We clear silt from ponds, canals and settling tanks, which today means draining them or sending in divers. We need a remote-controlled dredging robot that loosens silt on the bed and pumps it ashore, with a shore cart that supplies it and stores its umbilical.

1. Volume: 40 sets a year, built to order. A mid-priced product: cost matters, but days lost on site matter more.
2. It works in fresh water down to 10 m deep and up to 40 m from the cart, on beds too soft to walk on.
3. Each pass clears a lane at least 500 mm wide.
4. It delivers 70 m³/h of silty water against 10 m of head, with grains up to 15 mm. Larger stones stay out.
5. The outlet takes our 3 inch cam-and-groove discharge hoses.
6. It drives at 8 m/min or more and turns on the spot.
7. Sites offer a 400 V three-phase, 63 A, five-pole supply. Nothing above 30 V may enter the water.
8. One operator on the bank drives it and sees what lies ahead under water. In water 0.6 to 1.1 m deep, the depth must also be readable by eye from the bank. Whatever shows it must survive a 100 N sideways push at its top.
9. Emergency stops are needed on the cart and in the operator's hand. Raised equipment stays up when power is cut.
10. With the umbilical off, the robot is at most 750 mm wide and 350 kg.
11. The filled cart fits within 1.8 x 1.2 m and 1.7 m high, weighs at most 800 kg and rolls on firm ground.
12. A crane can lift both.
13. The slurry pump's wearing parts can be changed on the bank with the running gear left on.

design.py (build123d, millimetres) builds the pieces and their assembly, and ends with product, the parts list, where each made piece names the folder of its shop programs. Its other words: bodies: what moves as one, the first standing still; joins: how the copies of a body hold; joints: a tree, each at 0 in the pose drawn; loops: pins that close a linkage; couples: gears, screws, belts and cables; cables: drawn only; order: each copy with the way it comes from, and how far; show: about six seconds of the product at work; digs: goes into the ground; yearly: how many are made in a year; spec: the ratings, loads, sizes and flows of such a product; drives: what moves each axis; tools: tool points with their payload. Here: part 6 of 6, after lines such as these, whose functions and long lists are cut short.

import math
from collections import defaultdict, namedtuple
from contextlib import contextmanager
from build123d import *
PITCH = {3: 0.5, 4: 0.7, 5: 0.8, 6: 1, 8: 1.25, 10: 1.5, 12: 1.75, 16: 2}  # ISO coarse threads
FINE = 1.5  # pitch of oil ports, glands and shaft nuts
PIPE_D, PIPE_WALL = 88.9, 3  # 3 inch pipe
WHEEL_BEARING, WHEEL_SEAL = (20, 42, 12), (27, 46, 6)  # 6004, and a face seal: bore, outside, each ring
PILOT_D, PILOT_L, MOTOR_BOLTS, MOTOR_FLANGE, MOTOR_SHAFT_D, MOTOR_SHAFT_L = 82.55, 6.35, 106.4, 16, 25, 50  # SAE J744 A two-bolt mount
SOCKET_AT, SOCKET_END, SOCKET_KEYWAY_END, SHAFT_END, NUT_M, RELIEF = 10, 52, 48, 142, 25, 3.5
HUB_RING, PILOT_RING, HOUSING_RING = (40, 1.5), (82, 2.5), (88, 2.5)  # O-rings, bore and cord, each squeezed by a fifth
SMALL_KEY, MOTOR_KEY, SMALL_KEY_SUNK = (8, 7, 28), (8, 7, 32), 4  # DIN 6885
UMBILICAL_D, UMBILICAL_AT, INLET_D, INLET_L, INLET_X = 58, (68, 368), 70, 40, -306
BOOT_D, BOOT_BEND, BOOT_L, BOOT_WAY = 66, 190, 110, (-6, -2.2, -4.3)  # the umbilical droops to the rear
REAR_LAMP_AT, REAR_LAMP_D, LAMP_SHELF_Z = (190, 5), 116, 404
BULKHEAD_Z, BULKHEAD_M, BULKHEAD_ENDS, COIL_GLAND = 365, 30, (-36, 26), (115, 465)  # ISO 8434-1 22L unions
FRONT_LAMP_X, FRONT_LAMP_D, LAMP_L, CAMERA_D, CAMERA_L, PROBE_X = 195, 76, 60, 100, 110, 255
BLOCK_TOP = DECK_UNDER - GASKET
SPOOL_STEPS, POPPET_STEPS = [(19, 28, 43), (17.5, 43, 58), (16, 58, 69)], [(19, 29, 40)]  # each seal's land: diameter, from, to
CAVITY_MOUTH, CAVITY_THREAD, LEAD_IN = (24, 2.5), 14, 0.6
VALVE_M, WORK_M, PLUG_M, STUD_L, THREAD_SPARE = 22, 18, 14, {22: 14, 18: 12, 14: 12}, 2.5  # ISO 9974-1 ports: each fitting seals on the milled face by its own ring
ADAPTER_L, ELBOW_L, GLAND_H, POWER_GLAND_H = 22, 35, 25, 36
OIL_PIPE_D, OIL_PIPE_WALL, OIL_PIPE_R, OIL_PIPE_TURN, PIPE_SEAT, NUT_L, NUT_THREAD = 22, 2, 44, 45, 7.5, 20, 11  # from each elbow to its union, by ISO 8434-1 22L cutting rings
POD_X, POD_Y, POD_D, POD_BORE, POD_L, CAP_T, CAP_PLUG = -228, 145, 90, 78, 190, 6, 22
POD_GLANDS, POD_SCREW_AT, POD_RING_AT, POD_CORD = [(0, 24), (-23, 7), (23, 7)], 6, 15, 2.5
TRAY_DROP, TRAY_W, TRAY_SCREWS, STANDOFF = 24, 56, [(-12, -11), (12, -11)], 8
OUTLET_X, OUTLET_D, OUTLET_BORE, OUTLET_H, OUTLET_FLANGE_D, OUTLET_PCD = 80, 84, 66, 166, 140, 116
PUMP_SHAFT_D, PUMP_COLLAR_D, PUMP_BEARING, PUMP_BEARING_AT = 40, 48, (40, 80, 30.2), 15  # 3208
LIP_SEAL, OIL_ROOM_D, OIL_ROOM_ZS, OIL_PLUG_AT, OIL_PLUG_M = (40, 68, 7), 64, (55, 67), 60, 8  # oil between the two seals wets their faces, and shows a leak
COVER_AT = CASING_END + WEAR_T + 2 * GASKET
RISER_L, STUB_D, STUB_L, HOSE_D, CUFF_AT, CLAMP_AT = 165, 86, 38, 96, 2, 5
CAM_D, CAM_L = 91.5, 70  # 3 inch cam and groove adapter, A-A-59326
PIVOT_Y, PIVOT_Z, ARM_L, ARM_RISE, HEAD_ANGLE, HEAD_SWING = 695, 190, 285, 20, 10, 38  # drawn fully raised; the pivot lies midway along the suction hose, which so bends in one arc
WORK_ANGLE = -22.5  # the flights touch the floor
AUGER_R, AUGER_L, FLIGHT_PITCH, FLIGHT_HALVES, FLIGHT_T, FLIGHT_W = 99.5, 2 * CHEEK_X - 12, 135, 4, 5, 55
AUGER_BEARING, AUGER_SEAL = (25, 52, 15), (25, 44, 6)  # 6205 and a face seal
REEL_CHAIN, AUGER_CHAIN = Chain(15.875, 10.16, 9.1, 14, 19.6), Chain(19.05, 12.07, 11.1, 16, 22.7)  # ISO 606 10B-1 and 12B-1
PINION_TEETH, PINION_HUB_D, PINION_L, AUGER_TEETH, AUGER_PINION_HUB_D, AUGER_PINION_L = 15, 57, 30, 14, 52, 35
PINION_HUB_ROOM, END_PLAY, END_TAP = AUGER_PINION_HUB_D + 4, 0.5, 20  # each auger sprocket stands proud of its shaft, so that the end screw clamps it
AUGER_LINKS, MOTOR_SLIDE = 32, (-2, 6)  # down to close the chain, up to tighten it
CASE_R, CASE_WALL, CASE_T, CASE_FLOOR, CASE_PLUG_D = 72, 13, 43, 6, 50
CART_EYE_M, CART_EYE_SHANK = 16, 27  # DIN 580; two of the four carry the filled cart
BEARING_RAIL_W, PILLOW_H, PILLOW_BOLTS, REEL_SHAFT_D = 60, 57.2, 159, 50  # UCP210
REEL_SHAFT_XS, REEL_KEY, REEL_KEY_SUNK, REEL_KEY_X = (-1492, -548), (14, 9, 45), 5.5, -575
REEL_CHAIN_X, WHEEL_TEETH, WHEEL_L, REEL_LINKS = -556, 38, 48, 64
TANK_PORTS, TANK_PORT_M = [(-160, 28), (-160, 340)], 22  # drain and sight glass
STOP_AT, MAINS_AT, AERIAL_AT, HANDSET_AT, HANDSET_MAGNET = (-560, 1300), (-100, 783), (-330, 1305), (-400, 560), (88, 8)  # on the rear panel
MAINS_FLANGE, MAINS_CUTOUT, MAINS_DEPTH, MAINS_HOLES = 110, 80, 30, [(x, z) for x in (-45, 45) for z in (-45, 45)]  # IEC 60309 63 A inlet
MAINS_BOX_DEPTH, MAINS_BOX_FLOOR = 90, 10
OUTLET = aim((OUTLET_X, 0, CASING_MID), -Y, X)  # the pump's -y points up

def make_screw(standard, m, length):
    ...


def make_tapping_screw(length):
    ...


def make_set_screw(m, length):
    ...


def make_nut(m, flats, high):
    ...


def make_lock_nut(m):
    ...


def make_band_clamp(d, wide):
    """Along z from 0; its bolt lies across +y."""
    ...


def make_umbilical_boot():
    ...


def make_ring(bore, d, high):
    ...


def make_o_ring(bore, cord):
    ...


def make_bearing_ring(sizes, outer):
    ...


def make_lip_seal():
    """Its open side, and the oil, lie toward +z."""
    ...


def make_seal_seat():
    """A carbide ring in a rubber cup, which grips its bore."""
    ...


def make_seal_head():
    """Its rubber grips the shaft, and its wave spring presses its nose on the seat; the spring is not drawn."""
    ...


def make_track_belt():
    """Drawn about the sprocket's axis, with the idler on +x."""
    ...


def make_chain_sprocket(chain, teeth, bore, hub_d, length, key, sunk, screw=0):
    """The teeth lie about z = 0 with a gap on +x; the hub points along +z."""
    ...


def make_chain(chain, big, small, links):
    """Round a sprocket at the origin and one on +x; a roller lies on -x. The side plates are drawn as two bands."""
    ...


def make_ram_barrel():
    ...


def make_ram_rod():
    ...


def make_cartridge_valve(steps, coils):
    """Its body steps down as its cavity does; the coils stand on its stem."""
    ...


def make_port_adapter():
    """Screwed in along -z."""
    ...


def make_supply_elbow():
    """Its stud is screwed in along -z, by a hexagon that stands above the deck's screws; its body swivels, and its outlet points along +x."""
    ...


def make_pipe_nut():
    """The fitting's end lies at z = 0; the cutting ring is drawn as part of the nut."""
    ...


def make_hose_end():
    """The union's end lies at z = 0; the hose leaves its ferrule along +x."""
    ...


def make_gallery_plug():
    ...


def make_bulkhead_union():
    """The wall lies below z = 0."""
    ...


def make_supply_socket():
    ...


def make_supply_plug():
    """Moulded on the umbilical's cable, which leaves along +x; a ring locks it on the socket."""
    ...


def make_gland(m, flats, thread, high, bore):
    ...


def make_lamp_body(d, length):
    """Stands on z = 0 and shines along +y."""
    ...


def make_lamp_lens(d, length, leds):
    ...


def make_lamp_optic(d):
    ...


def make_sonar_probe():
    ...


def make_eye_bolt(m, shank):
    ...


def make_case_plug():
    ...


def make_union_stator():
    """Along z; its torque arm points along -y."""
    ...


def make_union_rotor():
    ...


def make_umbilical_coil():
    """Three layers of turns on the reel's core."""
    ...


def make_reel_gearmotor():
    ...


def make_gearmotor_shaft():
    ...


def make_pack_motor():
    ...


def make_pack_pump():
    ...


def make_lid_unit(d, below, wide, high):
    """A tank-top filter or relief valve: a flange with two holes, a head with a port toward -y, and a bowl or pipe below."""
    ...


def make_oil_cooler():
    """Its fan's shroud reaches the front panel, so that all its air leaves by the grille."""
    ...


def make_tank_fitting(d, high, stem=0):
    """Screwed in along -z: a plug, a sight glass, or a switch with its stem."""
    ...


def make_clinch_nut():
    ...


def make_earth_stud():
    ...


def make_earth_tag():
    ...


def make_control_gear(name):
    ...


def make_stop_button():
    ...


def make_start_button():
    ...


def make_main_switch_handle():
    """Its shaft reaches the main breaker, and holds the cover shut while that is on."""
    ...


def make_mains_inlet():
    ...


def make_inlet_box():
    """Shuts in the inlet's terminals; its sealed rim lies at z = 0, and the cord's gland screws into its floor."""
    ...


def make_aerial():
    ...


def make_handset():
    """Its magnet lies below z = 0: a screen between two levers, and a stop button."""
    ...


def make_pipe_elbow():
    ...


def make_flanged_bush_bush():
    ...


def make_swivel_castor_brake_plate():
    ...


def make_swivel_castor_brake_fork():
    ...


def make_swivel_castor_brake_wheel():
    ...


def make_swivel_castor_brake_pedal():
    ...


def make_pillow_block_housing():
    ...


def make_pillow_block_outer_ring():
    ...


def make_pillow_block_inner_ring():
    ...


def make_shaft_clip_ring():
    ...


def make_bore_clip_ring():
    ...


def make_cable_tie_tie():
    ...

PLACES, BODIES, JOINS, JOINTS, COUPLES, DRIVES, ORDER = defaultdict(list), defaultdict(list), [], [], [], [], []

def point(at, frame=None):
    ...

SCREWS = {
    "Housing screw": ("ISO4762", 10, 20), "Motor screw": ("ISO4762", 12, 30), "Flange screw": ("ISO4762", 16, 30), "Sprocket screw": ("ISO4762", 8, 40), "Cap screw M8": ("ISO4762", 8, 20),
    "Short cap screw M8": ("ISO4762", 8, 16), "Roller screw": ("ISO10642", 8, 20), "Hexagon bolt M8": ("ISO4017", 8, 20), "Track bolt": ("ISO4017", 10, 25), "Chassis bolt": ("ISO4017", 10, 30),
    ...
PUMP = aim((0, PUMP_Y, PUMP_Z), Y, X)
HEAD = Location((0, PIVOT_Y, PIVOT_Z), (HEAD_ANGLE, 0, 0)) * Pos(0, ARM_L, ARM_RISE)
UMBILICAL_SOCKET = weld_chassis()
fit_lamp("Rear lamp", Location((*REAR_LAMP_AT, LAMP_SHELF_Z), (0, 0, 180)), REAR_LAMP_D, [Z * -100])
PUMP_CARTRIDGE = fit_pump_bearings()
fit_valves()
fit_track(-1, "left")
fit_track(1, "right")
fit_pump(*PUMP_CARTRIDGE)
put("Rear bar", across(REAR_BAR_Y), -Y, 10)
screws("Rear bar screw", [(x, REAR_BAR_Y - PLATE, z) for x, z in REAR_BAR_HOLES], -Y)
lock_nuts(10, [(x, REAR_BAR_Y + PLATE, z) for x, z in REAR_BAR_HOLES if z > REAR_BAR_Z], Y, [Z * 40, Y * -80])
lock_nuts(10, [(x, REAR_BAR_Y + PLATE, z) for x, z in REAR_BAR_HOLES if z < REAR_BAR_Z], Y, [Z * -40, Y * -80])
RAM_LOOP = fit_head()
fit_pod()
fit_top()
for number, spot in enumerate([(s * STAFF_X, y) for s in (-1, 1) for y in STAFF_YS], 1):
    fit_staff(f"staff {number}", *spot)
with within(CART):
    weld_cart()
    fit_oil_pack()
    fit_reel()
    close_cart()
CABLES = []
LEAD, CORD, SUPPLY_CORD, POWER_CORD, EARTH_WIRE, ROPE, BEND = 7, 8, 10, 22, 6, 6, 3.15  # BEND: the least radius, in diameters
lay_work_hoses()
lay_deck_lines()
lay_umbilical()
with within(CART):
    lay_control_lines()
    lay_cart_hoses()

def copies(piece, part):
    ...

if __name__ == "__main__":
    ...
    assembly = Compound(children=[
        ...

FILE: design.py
        *copies("Wheel bearing inner ring", make_bearing_ring(WHEEL_BEARING, False)),  # Wheel bearing inner ring
        *copies("Wheel bearing outer ring", make_bearing_ring(WHEEL_BEARING, True)),  # Wheel bearing outer ring
        *copies("Auger bearing inner ring", make_bearing_ring(AUGER_BEARING, False)),  # Auger bearing inner ring
        *copies("Auger bearing outer ring", make_bearing_ring(AUGER_BEARING, True)),  # Auger bearing outer ring
        *copies("Pump bearing inner ring", make_bearing_ring(PUMP_BEARING, False)),  # Pump bearing inner ring
        *copies("Pump bearing outer ring", make_bearing_ring(PUMP_BEARING, True)),  # Pump bearing outer ring
        *copies("Shaft circlip", make_shaft_clip_ring()),  # Shaft circlip
        *copies("Bore circlip", make_bore_clip_ring()),  # Bore circlip
        *copies("Lip seal", make_lip_seal()),  # Lip seal
        *copies("Seal seat", make_seal_seat()),  # Seal seat
        *copies("Seal head", make_seal_head()),  # Seal head
        *copies("Oil plug", make_set_screw(OIL_PLUG_M, 8)),  # Oil plug
        *copies("Track belt", make_track_belt()),  # Track belt
        *copies("Washer M8", make_ring(8.4, 16, 1.6)),  # Washer M8
        *copies("Lock washer M10", make_ring(10.7, 16.6, 2)),  # Lock washer M10
        *copies("Lock washer M12", make_ring(13, 19.5, 2.5)),  # Lock washer M12
        *copies("Jack nut", make_nut(10, 16, 8.4)),  # Jack nut
        *copies("Weld nut M10", make_nut(10, 17, 8)),  # Weld nut M10
        *copies("Lock nut M6", make_lock_nut(6)),  # Lock nut M6
        *copies("Lock nut M8", make_lock_nut(8)),  # Lock nut M8
        *copies("Lock nut M10", make_lock_nut(10)),  # Lock nut M10
        *copies("Eye bolt nut", make_nut(12, 18, 10.8)),  # Eye bolt nut
        *copies("Pillow block nut", make_nut(16, 24, 14.8)),  # Pillow block nut
        *copies("Set screw M8", make_set_screw(8, 10)),  # Set screw M8
        *copies("Staff screw", make_set_screw(8, 16)),  # Staff screw
        *copies("Socket nut", make_nut(8, 13, 6.8)),  # Socket nut
        *copies("Pinion set screw", make_set_screw(6, 16)),  # Pinion set screw
        *copies("Reel set screw", make_set_screw(10, 20)),  # Reel set screw
        *copies("Pivot bush", make_flanged_bush_bush()),  # Pivot bush
        *copies("Lift cylinder barrel", make_ram_barrel()),  # Lift cylinder barrel
        *copies("Lift cylinder rod", make_ram_rod()),  # Lift cylinder rod
        *copies("Chain pinion", make_chain_sprocket(REEL_CHAIN, PINION_TEETH, MOTOR_SHAFT_D, PINION_HUB_D, PINION_L, SMALL_KEY, SMALL_KEY_SUNK, 6)),  # Chain pinion
        *copies("Auger pinion", make_chain_sprocket(AUGER_CHAIN, AUGER_TEETH, MOTOR_SHAFT_D, AUGER_PINION_HUB_D, AUGER_PINION_L, MOTOR_KEY, SMALL_KEY_SUNK)),  # Auger pinion
        *copies("Reel sprocket", make_chain_sprocket(REEL_CHAIN, WHEEL_TEETH, REEL_SHAFT_D, 90, WHEEL_L, REEL_KEY, REEL_KEY_SUNK, 10)),  # Reel sprocket
        *copies("Auger chain", make_chain(AUGER_CHAIN, AUGER_TEETH, AUGER_TEETH, AUGER_LINKS)),  # Auger chain
        *copies("Reel chain", make_chain(REEL_CHAIN, WHEEL_TEETH, PINION_TEETH, REEL_LINKS)),  # Reel chain
        *copies("Case plug", make_case_plug()),  # Case plug
        *copies("Case plug nut", make_nut(CASE_PLUG_D, 55, 5)),  # Case plug nut
        *copies("Cartridge valve", make_cartridge_valve(SPOOL_STEPS, 2)),  # Cartridge valve
        *copies("Auger valve", make_cartridge_valve(SPOOL_STEPS, 2)),  # Auger valve
        *copies("Pump valve", make_cartridge_valve(POPPET_STEPS, 1)),  # Pump valve
        *copies("Work port adapter", make_port_adapter()),  # Work port adapter
        *copies("Metering adapter", make_port_adapter()),  # Metering adapter
        *copies("Supply elbow", make_supply_elbow()),  # Supply elbow
        *copies("Gallery plug", make_gallery_plug()),  # Gallery plug
        *copies("Bulkhead union", make_bulkhead_union()),  # Bulkhead union
        *copies("Bulkhead nut", make_nut(BULKHEAD_M, 41, 8)),  # Bulkhead nut
        *copies("Pipe nut", make_pipe_nut()),  # Pipe nut
        *copies("Hose end", make_hose_end()),  # Hose end
        *copies("Supply socket", make_supply_socket()),  # Supply socket
        *copies("Supply plug", make_supply_plug()),  # Supply plug
        *copies("Power gland", make_gland(40, 45, 9, POWER_GLAND_H, 28)),  # Power gland
        *copies("Gland nut M40", make_nut(40, 46, 4.5)),  # Gland nut M40
        *copies("Cable gland", make_gland(16, 19, 8, GLAND_H, SUPPLY_CORD)),  # Cable gland
        *copies("Pod O-ring", make_o_ring(POD_BORE - 4, POD_CORD)),  # Pod O-ring
        *copies("Hub O-ring", make_o_ring(*HUB_RING)),  # Hub O-ring
        *copies("Pilot O-ring", make_o_ring(*PILOT_RING)),  # Pilot O-ring
        *copies("Housing O-ring", make_o_ring(*HOUSING_RING)),  # Housing O-ring
        *copies("Board standoff", make_ring(3, 4.2, STANDOFF)),  # Board standoff
        *copies("Rear lamp body", make_lamp_body(REAR_LAMP_D, LAMP_L)),  # Rear lamp body
        *copies("Rear lamp lens", make_lamp_lens(REAR_LAMP_D, LAMP_L, True)),  # Rear lamp lens
        *copies("Rear lamp optic", make_lamp_optic(REAR_LAMP_D)),  # Rear lamp optic
        *copies("Front lamp body", make_lamp_body(FRONT_LAMP_D, LAMP_L)),  # Front lamp body
        *copies("Front lamp lens", make_lamp_lens(FRONT_LAMP_D, LAMP_L, False)),  # Front lamp lens
        *copies("Camera body", make_lamp_body(CAMERA_D, CAMERA_L)),  # Camera body
        *copies("Camera lens", make_lamp_lens(CAMERA_D, CAMERA_L, False)),  # Camera lens
        *copies("Sonar probe", make_sonar_probe()),  # Sonar probe
        *copies("Eye bolt", make_eye_bolt(CART_EYE_M, CART_EYE_SHANK)),  # Eye bolt
        *copies("Lifting eye", make_eye_bolt(12, 25)),  # Lifting eye
        *copies("Castor plate", make_swivel_castor_brake_plate()),  # Castor plate
        *copies("Castor fork", make_swivel_castor_brake_fork()),  # Castor fork
        *copies("Castor wheel", make_swivel_castor_brake_wheel()),  # Castor wheel
        *copies("Castor pedal", make_swivel_castor_brake_pedal()),  # Castor pedal
        *copies("Pillow block housing", make_pillow_block_housing()),  # Pillow block housing
        *copies("Pillow block outer ring", make_pillow_block_outer_ring()),  # Pillow block outer ring
        *copies("Washer M16", make_ring(17, 30, 3)),  # Washer M16
        *copies("Pillow block inner ring", make_pillow_block_inner_ring()),  # Pillow block inner ring
        *copies("Rotary union stator", make_union_stator()),  # Rotary union stator
        *copies("Rotary union rotor", make_union_rotor()),  # Rotary union rotor
        *copies("Umbilical coil", make_umbilical_coil()),  # Umbilical coil
        *copies("Reel gearmotor", make_reel_gearmotor()),  # Reel gearmotor
        *copies("Reel gearmotor shaft", make_gearmotor_shaft()),  # Reel gearmotor shaft
        *copies("Pack motor", make_pack_motor()),  # Pack motor
        *copies("Pack pump", make_pack_pump()),  # Pack pump
        *copies("Return filter", make_lid_unit(88, 240, 100, 80)),  # Return filter
        *copies("Relief valve", make_lid_unit(30, 240, 70, 120)),  # Relief valve
        *copies("Oil cooler", make_oil_cooler()),  # Oil cooler
        *copies("Drain plug", make_tank_fitting(0, 0)),  # Drain plug
        *copies("Sight glass", make_tank_fitting(20, 10)),  # Sight glass
        *copies("Level switch", make_tank_fitting(26, 50, 180)),  # Level switch
        *copies("Motor starter", make_control_gear("Motor starter")),  # Motor starter
        *copies("Main breaker", make_control_gear("Main breaker")),  # Main breaker
        *copies("Branch breaker", make_control_gear("Branch breaker")),  # Branch breaker
        *copies("Reel inverter", make_control_gear("Reel inverter")),  # Reel inverter
        *copies("Clinch nut", make_clinch_nut()),  # Clinch nut
        *copies("Earth stud", make_earth_stud()),  # Earth stud
        *copies("Earth tag", make_earth_tag()),  # Earth tag
        *copies("Power supply", make_control_gear("Power supply")),  # Power supply
        *copies("Controller", make_control_gear("Controller")),  # Controller
        *copies("Safety relay", make_control_gear("Safety relay")),  # Safety relay
        *copies("Robot contactor", make_control_gear("Robot contactor")),  # Robot contactor
        *copies("DC breaker", make_control_gear("DC breaker")),  # DC breaker
        *copies("Stop button", make_stop_button()),  # Stop button
        *copies("Start button", make_start_button()),  # Start button
        *copies("Main switch handle", make_main_switch_handle()),  # Main switch handle
        *copies("Aerial", make_aerial()),  # Aerial
        *copies("Handset", make_handset()),  # Handset
        *copies("Handset magnet", make_ring(8, *HANDSET_MAGNET)),  # Handset magnet
        *copies("Button nut", make_nut(22, 27, 6)),  # Button nut
        *copies("Mains inlet", make_mains_inlet()),  # Mains inlet
        *copies("Inlet box", make_inlet_box()),  # Inlet box
        *copies("Gland nut M16", make_nut(16, 19, 4)),  # Gland nut M16
        *copies("Hose cuff", make_ring(STUB_D, HOSE_D, STUB_L - CUFF_AT)),  # Hose cuff
        *copies("Hose clamp", make_band_clamp(HOSE_D, 18)),  # Hose clamp
        *copies("Umbilical boot", make_umbilical_boot()),  # Umbilical boot
        *copies("Umbilical clamp", make_band_clamp(BOOT_D, 20)),  # Umbilical clamp
        *copies("Socket clamp", make_band_clamp(INLET_D, 20)),  # Socket clamp
        *copies("Cable tie", make_cable_tie_tie()),  # Cable tie
        *copies("Pipe elbow", make_pipe_elbow()),  # Pipe elbow
        *copies("Housing screw", make_screw(*SCREWS["Housing screw"])),  # Housing screw
        *copies("Motor screw", make_screw(*SCREWS["Motor screw"])),  # Motor screw
        *copies("Flange screw", make_screw(*SCREWS["Flange screw"])),  # Flange screw
        *copies("Sprocket screw", make_screw(*SCREWS["Sprocket screw"])),  # Sprocket screw
        *copies("Cap screw M8", make_screw(*SCREWS["Cap screw M8"])),  # Cap screw M8
        *copies("Short cap screw M8", make_screw(*SCREWS["Short cap screw M8"])),  # Short cap screw M8
        *copies("Roller screw", make_screw(*SCREWS["Roller screw"])),  # Roller screw
        *copies("Hexagon bolt M8", make_screw(*SCREWS["Hexagon bolt M8"])),  # Hexagon bolt M8
        *copies("Track bolt", make_screw(*SCREWS["Track bolt"])),  # Track bolt
        *copies("Chassis bolt", make_screw(*SCREWS["Chassis bolt"])),  # Chassis bolt
        *copies("Jack screw", make_screw(*SCREWS["Jack screw"])),  # Jack screw
        *copies("Rear bar screw", make_screw(*SCREWS["Rear bar screw"])),  # Rear bar screw
        *copies("Pump screw", make_screw(*SCREWS["Pump screw"])),  # Pump screw
        *copies("Cover screw", make_screw(*SCREWS["Cover screw"])),  # Cover screw
        *copies("Lid screw", make_screw(*SCREWS["Lid screw"])),  # Lid screw
        *copies("Button screw M6", make_screw(*SCREWS["Button screw M6"])),  # Button screw M6
        *copies("Button screw M8", make_screw(*SCREWS["Button screw M8"])),  # Button screw M8
        *copies("Case screw", make_screw(*SCREWS["Case screw"])),  # Case screw
        *copies("Auger bolt", make_screw(*SCREWS["Auger bolt"])),  # Auger bolt
        *copies("Cap screw M4", make_screw(*SCREWS["Cap screw M4"])),  # Cap screw M4
        *copies("Pod screw", make_screw(*SCREWS["Pod screw"])),  # Pod screw
        *copies("Board screw", make_screw(*SCREWS["Board screw"])),  # Board screw
        *copies("Pillow block bolt", make_screw(*SCREWS["Pillow block bolt"])),  # Pillow block bolt
        *copies("Panel screw", make_tapping_screw(SCREWS["Panel screw"][2])),  # Panel screw
        *copies("Long button screw M6", make_screw(*SCREWS["Long button screw M6"])),  # Long button screw M6
        *copies("Long button screw M8", make_screw(*SCREWS["Long button screw M8"])),  # Long button screw M8
        *copies("Cap screw M6", make_screw(*SCREWS["Cap screw M6"])),  # Cap screw M6
        *copies("Union screw", make_screw(*SCREWS["Union screw"])),  # Union screw
    ])

STAINLESS, ALUMINIUM, MILD, GREY, YELLOW = "stainless steel 304", "aluminium 6061-T6", "mild steel S235", "#3f4e54 paint", "#e0a800 paint"
RACE_STEEL, CLIP_STEEL = "stainless bearing steel 440C", "stainless spring steel 1.4122"  # in housings of 304, plain steel would be eaten once a seal weeps


def made(material, finish, *names):
    return {name: {"folder": name.lower().replace(" ", "_"), "material": material, "finish": finish} for name in names}


def thread(male, d, pitch, start, end):
    return {"male": male, "d": d, "pitch": pitch, "from": [0, 0, start], "to": [0, 0, end]}


def radial_thread(chain, m, bore, hub_d, length):
    z = length - chain.tooth / 2 - 10
    return {"male": False, "d": m, "pitch": PITCH[m], "from": [0, hub_d / 2, z], "to": [0, bore / 2, z]}


product = {
    "name": "Tracked underwater dredging robot with reel cart",
    "yearly": 40,
    "pieces": {
        **made(STAINLESS, STAINLESS, "Inner track plate", "Left track cover", "Right track cover", "Drive housing", "Sprocket hub", "Roller", "Idler hub", "Idler disc",
               "Wheel axle", "Track spacer", "Axle sleeve", "Tension bar", "Rear bar bracket", "Rear bar", "Chassis side", "Chassis tie", "Pivot boss", "Pump bulkhead", "Deck",
               "Umbilical socket", "Rear guard", "Name plate", "Tow plate", "Lamp bracket", "Right box wall", "Left box wall", "Box rim", "Guard hoop", "Hose rail", "Bridge",
               "Camera guard", "Ram lug", "Ram pin", "Pin keeper", "Staff socket", "Pod strap", "Pump spacer", "Pump cover", "Hose stub", "Riser flange", "Riser pipe",
               "Cam adapter", "Hood", "Screen", "Left cheek", "Right cheek", "Motor pad", "Lift arm", "Arm hub", "Head lug", "Auger tube", "Right hand flight", "Left hand flight",
               "Auger hub", "Idle stub", "Bearing carrier", "Bearing cap", "Pipe cradle", "Roof pipe", "Pipe socket", "Pipe ferrule", "Ram seat", "Cross tube", "Deck rib", "Rope lug",
               "Socket pad", "Pump skid", "Outrigger", "Lifting pad", "Pump housing", "Suction box", "Pinion spacer", "End washer", "Oil pipe", "Bridge leg"),
        **made("wear steel 450 HB", "black paint", "Sprocket", "Wear plate"),
        **made("cast iron", "dark grey paint", "Pump casing"),
        **made("rubber NBR", "black rubber", "Cap gasket", "Case gasket", "Pod pad", "Lid gasket", "Block gasket", "Cover gasket", "Riser gasket", "Manhole gasket", "Control box gasket"),
        **made(ALUMINIUM, "aluminium", "Lid", "Valve block", "Pod tube", "Pod cap", "Chain case", "Lower staff", "Middle staff", "Upper staff"),
        **made("stainless steel 420", STAINLESS, "Drive shaft", "Pump shaft", "Drive stub", "Pivot pin", "Impeller"),
        **made(MILD, GREY, "Rail sleeve", "Tapped boss", "Front left post", "Rear left post", "Front right post", "Rear right post", "Middle post", "Long rail", "Front top rail",
               "Rear top rail", "Sill rail", "Cross rail", "Control rail", "Bearing rail", "Frame strut", "Post cap", "Castor pad", "Cabinet floor", "Lower partition", "Reel rim",
               "Reel spider", "Reel core", "Reel axle", "Tank trough", "Tank end", "Tank lid", "Tank baffle", "Port plate", "Manhole cover", "Guide chute", "Chute cheek", "Control box rim"),
        **made("structural steel S355", GREY, "Union journal", "Sprocket journal"),
        **made("aluminium 5052-H32", "aluminium", "Pod tray"),
        **made("FR4", "green", "Driver board"),
        **made("PA12", "black plastic", "Lower collar", "Middle collar", "Staff cap", "Staff band"),
        **made("acrylic", "#cfc93c plastic", "Staff scale", "Narrow scale"),
        **made("steel DC01", YELLOW, "Front panel", "Rear panel", "Left panel", "Right panel", "Roof", "Partition", "Handset holder"),
        **made("steel DC01", GREY, "Control box", "Control box side", "Gland plate", "Control box cover"),
        "Taper bearing cup": {"bought": "taper roller bearing 30207, 35 x 72 x 18.25, stainless", "material": RACE_STEEL, "finish": RACE_STEEL, "grams": 106},
        "Taper bearing cone": {"bought": "taper roller bearing 30207, 35 x 72 x 18.25, stainless", "material": RACE_STEEL, "finish": RACE_STEEL, "grams": 214},
        "Fixed seal ring": {"bought": "carbide face seal 86 x 106 x 16", "material": "carbide ring in rubber NBR", "finish": "black rubber", "grams": 110},
        "Moving seal ring": {"bought": "carbide face seal 86 x 106 x 16", "material": "carbide ring in rubber NBR", "finish": "black rubber", "grams": 110},
        "Stub key": {"bought": "parallel key DIN6885 A 8 x 7 x 32", "material": "steel C45", "finish": "steel"},
        "Reel key": {"bought": "parallel key DIN6885 A 14 x 9 x 45", "material": "steel C45", "finish": "steel"},
        "Shaft nut": {"bought": "self-locking shaft nut KM5, M25 x 1.5, stainless", "material": STAINLESS, "finish": STAINLESS, "threads": [thread(False, NUT_M, FINE, 0, 7)]},
        "Travel motor": {"bought": "orbital hydraulic motor 200 cm3, SAE A, 25 mm keyed shaft, 270 N m at 10 MPa, crossover relief 15 MPa", "material": "cast iron", "finish": "#1c2530 paint", "grams": 6000},
        "Travel motor shaft": {"bought": "orbital hydraulic motor 200 cm3, SAE A, 25 mm keyed shaft, 270 N m at 10 MPa, crossover relief 15 MPa", "material": "steel", "finish": "steel", "grams": 600},
        "Auger motor": {"bought": "orbital hydraulic motor 100 cm3, SAE A, 25 mm keyed shaft, 140 N m at 10 MPa, crossover relief 11.5 MPa", "material": "cast iron", "finish": "#1c2530 paint", "grams": 5300},
        "Auger motor shaft": {"bought": "orbital hydraulic motor 100 cm3, SAE A, 25 mm keyed shaft, 140 N m at 10 MPa, crossover relief 11.5 MPa", "material": "steel", "finish": "steel", "grams": 600,
                              "threads": [thread(False, 8, PITCH[8], MOTOR_SHAFT_L, MOTOR_SHAFT_L - END_TAP)]},
        "Pump motor": {"bought": "hydraulic gear motor 28 cm3, SAE A, 25 mm keyed shaft, 50 N m at 12.5 MPa, 2000 rpm, with anti-cavitation check", "material": "cast iron", "finish": "#1c2530 paint", "grams": 5200},
        "Pump motor shaft": {"bought": "hydraulic gear motor 28 cm3, SAE A, 25 mm keyed shaft, 50 N m at 12.5 MPa, 2000 rpm, with anti-cavitation check", "material": "steel", "finish": "steel", "grams": 600},
        "Wheel bearing inner ring": {"bought": "BEARING 6004 2RS, stainless"},
        "Wheel bearing outer ring": {"bought": "BEARING 6004 2RS, stainless"},
        "Auger bearing inner ring": {"bought": "BEARING 6205 2RS, stainless"},
        "Auger bearing outer ring": {"bought": "BEARING 6205 2RS, stainless"},
        "Pump bearing inner ring": {"bought": "double-row angular contact ball bearing 3208 2RS, 40 x 80 x 30.2, stainless", "material": RACE_STEEL, "finish": RACE_STEEL, "grams": 240},
        "Pump bearing outer ring": {"bought": "double-row angular contact ball bearing 3208 2RS, 40 x 80 x 30.2, stainless", "material": RACE_STEEL, "finish": RACE_STEEL, "grams": 350},
        "Shaft circlip": {"bought": "shaft circlip DIN 471 40 x 1.75, groove 37.5 x 1.85, stainless", "material": CLIP_STEEL, "finish": CLIP_STEEL, "grams": 6.01},
        "Bore circlip": {"bought": "bore circlip DIN 472 80 x 2.5, groove 83.5 x 2.65, stainless", "material": CLIP_STEEL, "finish": CLIP_STEEL, "grams": 24.401},
        "Lip seal": {"bought": "rotary shaft seal 40 x 68 x 7, type A, FKM", "material": "rubber FKM", "finish": "black rubber", "grams": 35},
        "Seal seat": {"bought": "mechanical shaft seal 40 x 58 x 29, silicon carbide faces, wave spring, 10 bar, 15 m/s", "material": "carbide ring in rubber NBR", "finish": "black rubber", "grams": 35},
        "Seal head": {"bought": "mechanical shaft seal 40 x 58 x 29, silicon carbide faces, wave spring, 10 bar, 15 m/s", "material": "carbide ring in rubber NBR", "finish": "black rubber", "grams": 95},
        "Oil plug": {"bought": "taper screw plug DIN906 M8x1, stainless, with sealant", "material": STAINLESS, "finish": STAINLESS, "threads": [thread(True, OIL_PLUG_M, 1, 0, -8)]},
        "Wheel seal fixed ring": {"bought": "carbide face seal 27 x 46 x 12, 3 bar", "material": "carbide ring in rubber NBR", "finish": "black rubber", "grams": 25},
        "Wheel seal moving ring": {"bought": "carbide face seal 27 x 46 x 12, 3 bar", "material": "carbide ring in rubber NBR", "finish": "black rubber", "grams": 25},
        "Auger seal fixed ring": {"bought": "carbide face seal 25 x 44 x 12, 3 bar", "material": "carbide ring in rubber NBR", "finish": "black rubber", "grams": 24},
        "Auger seal moving ring": {"bought": "carbide face seal 25 x 44 x 12, 3 bar", "material": "carbide ring in rubber NBR", "finish": "black rubber", "grams": 24},
        "Track belt": {"bought": "rubber track belt 150 x 72 x 27 links", "material": "rubber NR", "finish": "black rubber", "grams": 13000},
        "Washer M8": {"bought": "ISO7089 M8", "finish": STAINLESS},
        "Lock washer M10": {"bought": "wedge lock washer for M10, 10.7 x 16.6 x 2, stainless", "material": STAINLESS, "finish": STAINLESS},
        "Lock washer M12": {"bought": "wedge lock washer for M12, 13 x 19.5 x 2.5, stainless", "material": STAINLESS, "finish": STAINLESS},
        "Jack nut": {"bought": "ISO4032 M10", "finish": STAINLESS},
        "Weld nut M10": {"bought": "hexagon weld nut DIN929 M10, stainless", "material": STAINLESS, "finish": STAINLESS, "threads": [thread(False, 10, PITCH[10], 0, 8)]},
        "Lock nut M6": {"bought": "ISO7040 M6", "finish": STAINLESS},
        "Lock nut M8": {"bought": "ISO7040 M8", "finish": STAINLESS},
        "Lock nut M10": {"bought": "ISO7040 M10", "finish": STAINLESS},
        "Eye bolt nut": {"bought": "ISO4032 M12 with thread lock", "finish": STAINLESS},
        "Pillow block nut": {"bought": "ISO4032 M16", "finish": STAINLESS},
        "Set screw M8": {"bought": "ISO4026 M8x10 with thread lock", "finish": STAINLESS},
        "Staff screw": {"bought": "ISO4026 M8x16 with thread lock", "finish": STAINLESS},
        "Socket nut": {"bought": "ISO4032 M8", "finish": STAINLESS},
        "Pinion set screw": {"bought": "ISO4026 M6x16 with thread lock"},
        "Reel set screw": {"bought": "ISO4026 M10x20 with thread lock"},
        "Pivot bush": {"bought": "flanged plain bush 25 x 28 x 21.5, flange 35, plastic", "material": "acetal (POM)", "finish": "grey plastic"},
        "Lift cylinder barrel": {"bought": "hydraulic cylinder 40/25 x 130, eye ends for 20 mm pins, 180 bar", "material": "steel", "finish": "dark grey paint", "grams": 2309},
        "Lift cylinder rod": {"bought": "hydraulic cylinder 40/25 x 130, eye ends for 20 mm pins, 180 bar", "material": "steel, hard chromed", "finish": "chrome", "grams": 1469},
        "Chain pinion": {"bought": "sprocket 10B-1, 15 teeth, bore 25, keyway 8", "material": "steel C45", "finish": "steel", "grams": 602, "threads": [radial_thread(REEL_CHAIN, 6, MOTOR_SHAFT_D, PINION_HUB_D, PINION_L)]},
        "Auger pinion": {"bought": "sprocket 12B-1, 14 teeth, bore 25, keyway 8", "material": "steel C45", "finish": "steel", "grams": 740},
        "Reel sprocket": {"bought": "sprocket 10B-1, 38 teeth, bore 50, keyway 14", "material": "steel C45", "finish": "steel", "grams": 2900, "threads": [radial_thread(REEL_CHAIN, 10, REEL_SHAFT_D, 90, WHEEL_L)]},
        "Auger chain": {"bought": "roller chain 12B-1, simplex, 32 pitches", "material": "steel", "finish": "grey steel", "grams": 730},
        "Reel chain": {"bought": "roller chain 10B-1, simplex, 64 pitches", "material": "steel", "finish": "grey steel", "grams": 1030},
        "Case plug": {"bought": "blanking plug M50 x 1.5 with O-ring, IP68 to 5 bar", "material": "PA6-GF30", "finish": "black plastic", "threads": [thread(True, CASE_PLUG_D, FINE, 0, -12)]},
        "Case plug nut": {"bought": "hex lock nut M50x1.5, 55 across flats", "material": STAINLESS, "finish": STAINLESS, "threads": [thread(False, CASE_PLUG_D, FINE, 0, 5)]},
        "Cartridge valve": {"bought": "proportional 4/3 cartridge solenoid valve M22 x 1.5, 4 L/min spool, spring centred, with load holding, two coils 24 V 0.8 A", "material": "steel", "finish": "black paint", "grams": 620, "threads": [thread(True, VALVE_M, FINE, 0, THREAD_SPARE - CAVITY_THREAD)]},
        "Auger valve": {"bought": "proportional 4/3 cartridge solenoid valve M22 x 1.5, 12 L/min spool, spring centred, two coils 24 V 0.8 A", "material": "steel", "finish": "black paint", "grams": 620, "threads": [thread(True, VALVE_M, FINE, 0, THREAD_SPARE - CAVITY_THREAD)]},
        "Pump valve": {"bought": "proportional 2/2 poppet cartridge solenoid valve M22 x 1.5, 65 L/min, normally closed, coil 24 V 0.8 A", "material": "steel", "finish": "black paint", "grams": 380, "threads": [thread(True, VALVE_M, FINE, 0, THREAD_SPARE - CAVITY_THREAD)]},
        "Work port adapter": {"bought": "hydraulic hose adapter M18 x 1.5, ISO 9974-2 stud with seal, straight", "material": STAINLESS, "finish": "brass", "threads": [thread(True, WORK_M, FINE, 0, -STUD_L[WORK_M])]},
        "Metering adapter": {"bought": "hydraulic hose adapter M18 x 1.5, ISO 9974-2 stud with seal, with pressure-compensated flow regulator 3 L/min", "material": STAINLESS, "finish": "brass", "threads": [thread(True, WORK_M, FINE, 0, -STUD_L[WORK_M])]},
        "Supply elbow": {"bought": "adjustable hydraulic elbow, stud M22 x 1.5 ISO 9974-2 with seal, to ISO 8434-1 22L", "material": STAINLESS, "finish": STAINLESS,
                         "threads": [thread(True, VALVE_M, FINE, 0, -STUD_L[VALVE_M]), {"male": True, "d": BULKHEAD_M, "pitch": 2, "from": [ELBOW_L - NUT_THREAD - 3, 0, BULKHEAD_Z - BLOCK_TOP], "to": [ELBOW_L, 0, BULKHEAD_Z - BLOCK_TOP]}]},
        "Pipe nut": {"bought": "union nut with cutting ring ISO 8434-1 22L, M30 x 2", "material": STAINLESS, "finish": STAINLESS, "threads": [thread(False, BULKHEAD_M, 2, -NUT_THREAD, 0)]},
        "Hose end": {"bought": "swaged hose end DN19, 90 degrees, with swivel nut ISO 8434-1 22L, M30 x 2", "material": STAINLESS, "finish": STAINLESS, "grams": 320, "threads": [thread(False, BULKHEAD_M, 2, -NUT_THREAD, 0)]},
        "Gallery plug": {"bought": "screw plug M14 x 1.5 with seal, ISO 9974-4", "material": STAINLESS, "finish": STAINLESS, "threads": [thread(True, PLUG_M, FINE, 0, -STUD_L[PLUG_M])]},
        "Bulkhead union": {"bought": "hydraulic bulkhead union ISO 8434-1 22L, M30 x 2, with bonded seal", "material": STAINLESS, "finish": STAINLESS, "threads": [thread(True, BULKHEAD_M, 2, 0, BULKHEAD_ENDS[0]), thread(True, BULKHEAD_M, 2, 10, BULKHEAD_ENDS[1])]},
        "Bulkhead nut": {"bought": "hex lock nut M30x2, 41 across flats", "material": STAINLESS, "finish": STAINLESS, "threads": [thread(False, BULKHEAD_M, 2, 0, 8)]},
        "Supply socket": {"bought": "wet-mate connector, 8 ways of 5 A, keyed: bulkhead socket M16 x 1.5 with 0.75 mm2 tails, and moulded elbow plug", "material": STAINLESS, "finish": STAINLESS, "grams": 45, "threads": [thread(True, 16, FINE, 0, -8)]},

        "Supply plug": {"bought": "wet-mate connector, 8 ways of 5 A, keyed: bulkhead socket M16 x 1.5 with 0.75 mm2 tails, and moulded elbow plug", "material": "rubber CR", "finish": "black rubber", "grams": 30},
        "Power gland": {"bought": "brass cable gland M40 x 1.5, cable 19 to 28 mm, IP68", "material": "brass", "finish": "nickel", "threads": [thread(True, 40, FINE, 0, -9)]},
        "Gland nut M40": {"bought": "hex lock nut M40x1.5, 46 across flats", "material": "brass", "finish": "nickel", "threads": [thread(False, 40, FINE, 0, 4.5)]},
        "Cable gland": {"bought": "GLAND M16"},
        "Pod O-ring": {"bought": "ORING 74x2.5"},
        "Hub O-ring": {"bought": "ORING 40x1.5"},
        "Pilot O-ring": {"bought": "ORING 82x2.5"},
        "Housing O-ring": {"bought": "ORING 88x2.5"},
        "Board standoff": {"bought": "STANDOFF M3x8"},
        "Rear lamp body": {"bought": "underwater LED lamp 24 V 21 W, IP68", "material": "aluminium", "finish": "aluminium", "grams": 650, "threads": [thread(False, 8, 1.25, 0, 14)]},
        "Rear lamp lens": {"bought": "underwater LED lamp 24 V 21 W, IP68", "material": "PC", "finish": "black plastic", "grams": 25},
        "Rear lamp optic": {"bought": "underwater LED lamp 24 V 21 W, IP68", "material": "acrylic", "finish": "chrome", "grams": 1},
        "Front lamp body": {"bought": "underwater LED lamp 24 V 12 W, IP68", "material": "aluminium", "finish": "aluminium", "grams": 350, "threads": [thread(False, 8, 1.25, 0, 14)]},
        "Front lamp lens": {"bought": "underwater LED lamp 24 V 12 W, IP68", "material": "glass", "finish": "clear", "grams": 20},
        "Camera body": {"bought": "underwater camera 1080p, 24 V 5 W, IP68", "material": "aluminium", "finish": "#39434f paint", "grams": 1100, "threads": [thread(False, 8, 1.25, 0, 14)]},
        "Camera lens": {"bought": "underwater camera 1080p, 24 V 5 W, IP68", "material": "glass", "finish": "clear", "grams": 35},
        "Sonar probe": {"bought": "ultrasonic sonar probe 24 V 2 W, RS-485, IP68", "material": STAINLESS, "finish": STAINLESS, "grams": 450, "threads": [thread(False, 8, 1.25, 0, 14)]},
        "Eye bolt": {"bought": "eye bolt DIN580 M16, 700 kg, 500 kg at 45 degrees, stainless A2", "material": STAINLESS, "finish": STAINLESS, "grams": 280, "threads": [thread(True, CART_EYE_M, PITCH[CART_EYE_M], -CART_EYE_SHANK, 0)]},
        "Lifting eye": {"bought": "swivelling lifting eye M12 x 25, 500 kg in any direction, stainless", "material": STAINLESS, "finish": STAINLESS, "grams": 190, "threads": [thread(True, 12, 1.75, -25, 0)]},
        "Castor plate": {"bought": "heavy-duty swivel castor with brake, 100 x 32 PU on cast iron, plate 100 x 85, 300 kg", "material": "zinc steel", "finish": "zinc steel", "grams": 295},
        "Castor fork": {"bought": "heavy-duty swivel castor with brake, 100 x 32 PU on cast iron, plate 100 x 85, 300 kg", "material": "zinc steel", "finish": "dark grey paint", "grams": 580},
        "Castor wheel": {"bought": "heavy-duty swivel castor with brake, 100 x 32 PU on cast iron, plate 100 x 85, 300 kg", "material": "rubber", "finish": "black rubber", "grams": 950},
        "Castor pedal": {"bought": "heavy-duty swivel castor with brake, 100 x 32 PU on cast iron, plate 100 x 85, 300 kg", "material": "zinc steel", "finish": "black paint", "grams": 62},
        "Pillow block housing": {"bought": "pillow block UCP210, shaft 50, 57.2 high, bolts 159 apart", "material": "cast iron", "finish": "black paint", "grams": 2020},
        "Pillow block outer ring": {"bought": "pillow block UCP210, shaft 50, 57.2 high, bolts 159 apart", "material": "bearing steel 100Cr6 with rubber seals", "finish": "bright steel", "grams": 429},
        "Washer M16": {"bought": "ISO7089 M16", "finish": STAINLESS},
        "Pillow block inner ring": {"bought": "pillow block UCP210, shaft 50, 57.2 high, bolts 159 apart", "material": "bearing steel 100Cr6", "finish": "bright steel", "grams": 351},
        "Rotary union stator": {"bought": "through-bore rotary union, 2 oil ways DN19, 25 MPa, with 6-way slip ring of 15 A, bore 55", "material": "steel", "finish": "black paint", "grams": 4200},
        "Rotary union rotor": {"bought": "through-bore rotary union, 2 oil ways DN19, 25 MPa, with 6-way slip ring of 15 A, bore 55", "material": "steel", "finish": "black paint", "grams": 2600},
        "Umbilical coil": {"bought": "umbilical hose bundle 58 mm, 50 m: pressure and return hoses DN19, cable of 2 x 4 mm2 and two pairs, and strain rope in a sleeve", "material": "rubber", "finish": "black rubber", "grams": 80000},
        "Reel gearmotor": {"bought": "worm gear motor 400 V 0.75 kW, 56:1, 25 rpm, 170 N m, with 10 N m spring brake, a slip clutch set to 170 N m and a multi-turn encoder on its output", "material": "aluminium", "finish": "grey paint", "grams": 19000},
        "Reel gearmotor shaft": {"bought": "worm gear motor 400 V 0.75 kW, 56:1, 25 rpm, 170 N m, with 10 N m spring brake, a slip clutch set to 170 N m and a multi-turn encoder on its output", "material": "steel", "finish": "steel", "grams": 950},
        "Pack motor": {"bought": "motor pump unit: IEC induction motor 160L 400 V 22 kW, coupling and 28 cm3 pressure-compensated piston pump, 75 L/min at 16 MPa", "material": "aluminium", "finish": "grey paint", "grams": 120000},
        "Pack pump": {"bought": "motor pump unit: IEC induction motor 160L 400 V 22 kW, coupling and 28 cm3 pressure-compensated piston pump, 75 L/min at 16 MPa", "material": "aluminium", "finish": "aluminium", "grams": 11000},
        "Return filter": {"bought": "tank-top return filter 100 L/min with breather", "material": "aluminium", "finish": "aluminium", "grams": 1600},
        "Relief valve": {"bought": "relief valve 17.5 MPa with 24 V dump solenoid valve and pressure sensor", "material": "steel", "finish": "black paint", "grams": 3200},
        "Oil cooler": {"bought": "oil cooler 10 kW at 40 K over the air, with thermostat, shroud and fan 400 V 250 W", "material": "aluminium", "finish": "#8a6a10 paint", "grams": 17000},
        "Drain plug": {"bought": "magnetic drain plug M22 x 1.5 with seal", "material": "steel", "finish": "zinc steel", "threads": [thread(True, TANK_PORT_M, FINE, 0, -12)]},
        "Sight glass": {"bought": "oil sight glass M22 x 1.5 with seal", "material": "aluminium", "finish": "aluminium", "threads": [thread(True, TANK_PORT_M, FINE, 0, -12)]},
        "Level switch": {"bought": "oil level and temperature switch M22 x 1.5, 24 V, opens at low oil or 70 C", "material": "brass", "finish": "brass", "grams": 220, "threads": [thread(True, TANK_PORT_M, FINE, 0, -12)]},
        "Motor starter": {"bought": "soft starter with contactors and overload relays, 400 V 45 A", "material": "PC V0", "finish": "grey plastic", "grams": 2200},
        "Main breaker": {"bought": "four-pole breaker 400 V 50 A with 30 mA earth leakage trip, lockable", "material": "PC V0", "finish": "grey plastic", "grams": 500},
        "Branch breaker": {"bought": "three-pole breaker 400 V C6 A", "material": "PC V0", "finish": "grey plastic", "grams": 350},
        "Reel inverter": {"bought": "frequency inverter 400 V 0.75 kW, reversing, with torque limit, brake output and safe torque off", "material": "PC V0", "finish": "grey plastic", "grams": 900},
        "Clinch nut": {"bought": "CLINCH M4"},
        "Earth stud": {"bought": "weld stud M6 x 13, ISO 13918", "material": "steel", "finish": "copper", "threads": [thread(True, 6, 1, 1, 13)]},
        "Earth tag": {"bought": "ring terminal M6 for 10 mm2", "material": "copper", "finish": "tin"},
        "Power supply": {"bought": "enclosed power supply 400 V to 24 V 20 A, adjustable, short-circuit proof", "material": "aluminium", "finish": "aluminium", "grams": 1100},
        "Controller": {"bought": "PLC 24 V 6 W with RS-485, radio receiver and video recorder", "material": "PC V0", "finish": "grey plastic", "grams": 600},
        "Safety relay": {"bought": "two-channel safety relay 24 V 2 W, contacts 8 A", "material": "PC V0", "finish": "yellow plastic", "grams": 250},
        "Robot contactor": {"bought": "safety contactor, two poles of 20 A at 24 V DC with a mirror contact, coil 24 V 3 W", "material": "PC V0", "finish": "grey plastic", "grams": 280},
        "DC breaker": {"bought": "two-channel electronic circuit breaker 24 V DC, 8 A and 4 A", "material": "PC V0", "finish": "grey plastic", "grams": 110},
        "Stop button": {"bought": "emergency stop button 22 mm, 40 mm head, twist release, 2 NC", "material": "PC V0", "finish": "red plastic", "grams": 60, "threads": [thread(True, 22, FINE, 0, -12)]},
        "Button nut": {"bought": "hex lock nut M22x1.5, 27 across flats", "material": "PA6", "finish": "black plastic", "threads": [thread(False, 22, FINE, 0, 6)]},
        "Start button": {"bought": "push button 22 mm, 24 V, 1 NO, IP66", "material": "PC V0", "finish": "green plastic", "grams": 40, "threads": [thread(True, 22, FINE, 0, -12)]},
        "Main switch handle": {"bought": "door-coupled rotary handle for a 22 mm hole, padlockable, IP65", "material": "PC V0", "finish": "red plastic", "grams": 120, "threads": [thread(True, 22, FINE, 0, -12)]},
        "Aerial": {"bought": "puck aerial 2.4 GHz with coaxial lead, M16 stud, IP67", "material": "ASA", "finish": "black plastic", "grams": 60, "threads": [thread(True, 16, FINE, 0, -14)]},
        "Handset": {"bought": "radio remote control with 7 inch screen, two levers, stop button, battery and holding magnet, IP65", "material": "PC-ABS", "finish": "black plastic", "grams": 1200},
        "Handset magnet": {"bought": "radio remote control with 7 inch screen, two levers, stop button, battery and holding magnet, IP65", "material": "neodymium magnet", "finish": "black plastic", "grams": 190},
        "Mains inlet": {"bought": "CEE panel inlet 400 V 63 A, five poles, flange 110, IP67", "material": "PA6", "finish": "red plastic", "grams": 550},
        "Inlet box": {"bought": "back box for a 63 A CEE panel inlet, 110 x 110 x 90, with rim seal, four M6 inserts and one M40 entry, IP67", "material": "PA6", "finish": "grey plastic", "grams": 380,
                      "threads": [thread(False, 40, FINE, MAINS_BOX_DEPTH, MAINS_BOX_DEPTH - MAINS_BOX_FLOOR), *[{"male": False, "d": 6, "pitch": PITCH[6], "from": [*p, 0], "to": [*p, 14]} for p in MAINS_HOLES]]},
        "Gland nut M16": {"bought": "hex lock nut M16x1.5, 19 across flats", "material": "brass", "finish": "nickel", "threads": [thread(False, 16, FINE, 0, 4)]},
        "Hose cuff": {"bought": "soft cuff of a wire-reinforced suction hose, 86 mm bore", "material": "rubber NR", "finish": "black rubber"},
        "Hose clamp": {"bought": "T-bolt hose clamp 92 to 97 mm, stainless", "material": STAINLESS, "finish": STAINLESS},
        "Umbilical boot": {"bought": "rubber bend-relief sleeve, 58 mm bore", "material": "rubber EPDM", "finish": "black rubber"},
        "Umbilical clamp": {"bought": "T-bolt hose clamp 63 to 68 mm, stainless", "material": STAINLESS, "finish": STAINLESS},
        "Socket clamp": {"bought": "T-bolt hose clamp 68 to 73 mm, stainless, opening", "material": STAINLESS, "finish": STAINLESS},
        "Cable tie": {"bought": "nylon tie 7.6 wide, drawn round a bundle of 58 mm", "material": "PA6", "finish": "black plastic", "grams": 4.3},
        "Pipe elbow": {"bought": "butt-weld elbow 3 inch, 90 degrees, long radius", "material": STAINLESS, "finish": STAINLESS},
        **{name: {"bought": f"{standard} {'M' * (standard != 'TAPPING')}{m}x{length}{' with thread lock' * (m >= 6)}", "finish": STAINLESS} for name, (standard, m, length) in SCREWS.items()},
    },
    "bodies": {"chassis": BODIES["chassis"], **BODIES},
    "joins": JOINS,
    "joints": JOINTS,
    "loops": [RAM_LOOP],
    "couples": COUPLES,
    "drives": DRIVES,
    "tools": [{"on": "Auger tube-1", "at": point((0, 0, -PIPE_D / 2), HEAD), "payload_kg": 20}],  # a hood full of silt
    "digs": [*[f"{hand} hand flight-{k + 1}" for hand in ("Left", "Right") for k in range(FLIGHT_HALVES)], "Hood-1", "Left cheek-1", "Right cheek-1"],
    # Mains: CEE inlet, 400 V 63 A, its terminals shut in the Inlet box, whose gland grips the cord -> Main breaker (50 A, 30 mA; switched, reset and padlocked by the Main switch handle) -> Motor starter -> Pack motor (41 A).
    # From the starter's line terminals, ahead of its contactors: Branch breaker (6 A) -> Reel inverter -> Reel gearmotor and its brake (2 A); the Oil cooler's fan (0.5 A); Power supply (0.9 A).
    # Earth: from the inlet's cord to the Control box's stud, on to its cover's, the frame's and the Rear panel's; the motors by their own cords. Only 24 V goes into the water.
    # 24 V 20 A: Power supply, set to 26 V -> DC breaker. Its 4 A channel -> Controller, Safety relay; through the relay's contacts -> the contactors' coils and the Relief valve's dump solenoid (1 A).
    # Its 8 A channel -> Robot contactor (20 A) -> the Rotary union's slip ring (15 A) -> umbilical (2 x 4 mm2, 2.9 V lost) -> Supply plug (2 x 5 A a pole) -> Driver board (6.5 A, with a 10 A fuse).
    # A crushed umbilical or a flooded plug trips that channel on shore.
    # Driver board: nine valve coils (0.8 A, five at a time) by the lead to the valve box; Rear lamp (0.9 A); both Front lamps (1 A), each on a switch that limits its own current;
    # Camera and Sonar probe (0.3 A); leak sensor in the pod; RS-485 to the Controller.
    # Handset -> Aerial -> Controller: commands the valves and the Reel inverter, and shows camera, sonar and oil pressure.
    # Reel: it turns only while its button on the Handset is held. The crew keeps a slack bight on the bank and lays the turns; the robot draws from that bight, never from the reel.
    # The gearmotor's encoder, by the motor's cord and the inverter, gives the Controller the length paid out, and stops the reel with three turns left.
    # Oil: Pack pump, up to 75 L/min at 16 MPa, swings back when less is drawn -> Relief valve (17.5 MPa) -> Rotary union -> umbilical -> Valve block -> both Travel motors, Pump motor (60 L/min),
    # Auger motor, Lift cylinder; back by Oil cooler and Return filter. Both ways and the valve lose 3.3 MPa at full flow, which leaves 12.7 for the Pump motor. The motors have high-pressure shaft seals.
    # Stop: both Stop buttons, the Handset's stop and the Level switch -> Safety relay, two channels: drops the starter's contactors, the inverter's torque, the dump solenoid and the Robot contactor;
    # the reel's brake closes, and the valves centre by spring and hold their loads. Only the Start button resets it.
    "cables": CABLES,
    "order": ORDER,
    "show": [
        {"light": True, "seconds": 0.4},
        {"move": {"left sprocket": -360, "right sprocket": -360, "reel": 120}, "seconds": 1.4, "steady": True},
        {"move": {"head lift": WORK_ANGLE - HEAD_ANGLE, "auger": -360, "impeller": -1440}, "seconds": 1.4},
        {"move": {"left sprocket": -560, "right sprocket": -560, "reel": 190, "auger": -1440, "impeller": -4320}, "seconds": 1.8, "steady": True},
        {"move": {"head lift": 0, "left sprocket": -760, "right sprocket": -360}, "seconds": 1.4},
    ],
    "spec": {
        "grams": 850000,
        "volts": 400, "watts": 25000, "depth_m": 10,
        "loads": [{"joint": "head lift", "newton_metres": 1800}, {"joint": "left sprocket", "newton_metres": 270}, {"joint": "right sprocket", "newton_metres": 270}, {"joint": "auger", "newton_metres": 140},
                  {"joint": "impeller", "newton_metres": 50}, {"joint": "reel", "newton_metres": 400}, {"in": "Valve block-1", "bar": 175},
                  {"on": "Lifting eye-1", "newtons": 3000, "way": [0, 0.4, 0.92]}],  # the robot hung from its eye
        "flows": [{"of": "water", "bar": 2.5, "in": point((0, 0, COVER_AT + STUB_L), PUMP), "out": point((0, 0, OUTLET_H + RISER_L + CAM_L), PUMP * OUTLET), "bore": 15}],
    },
}
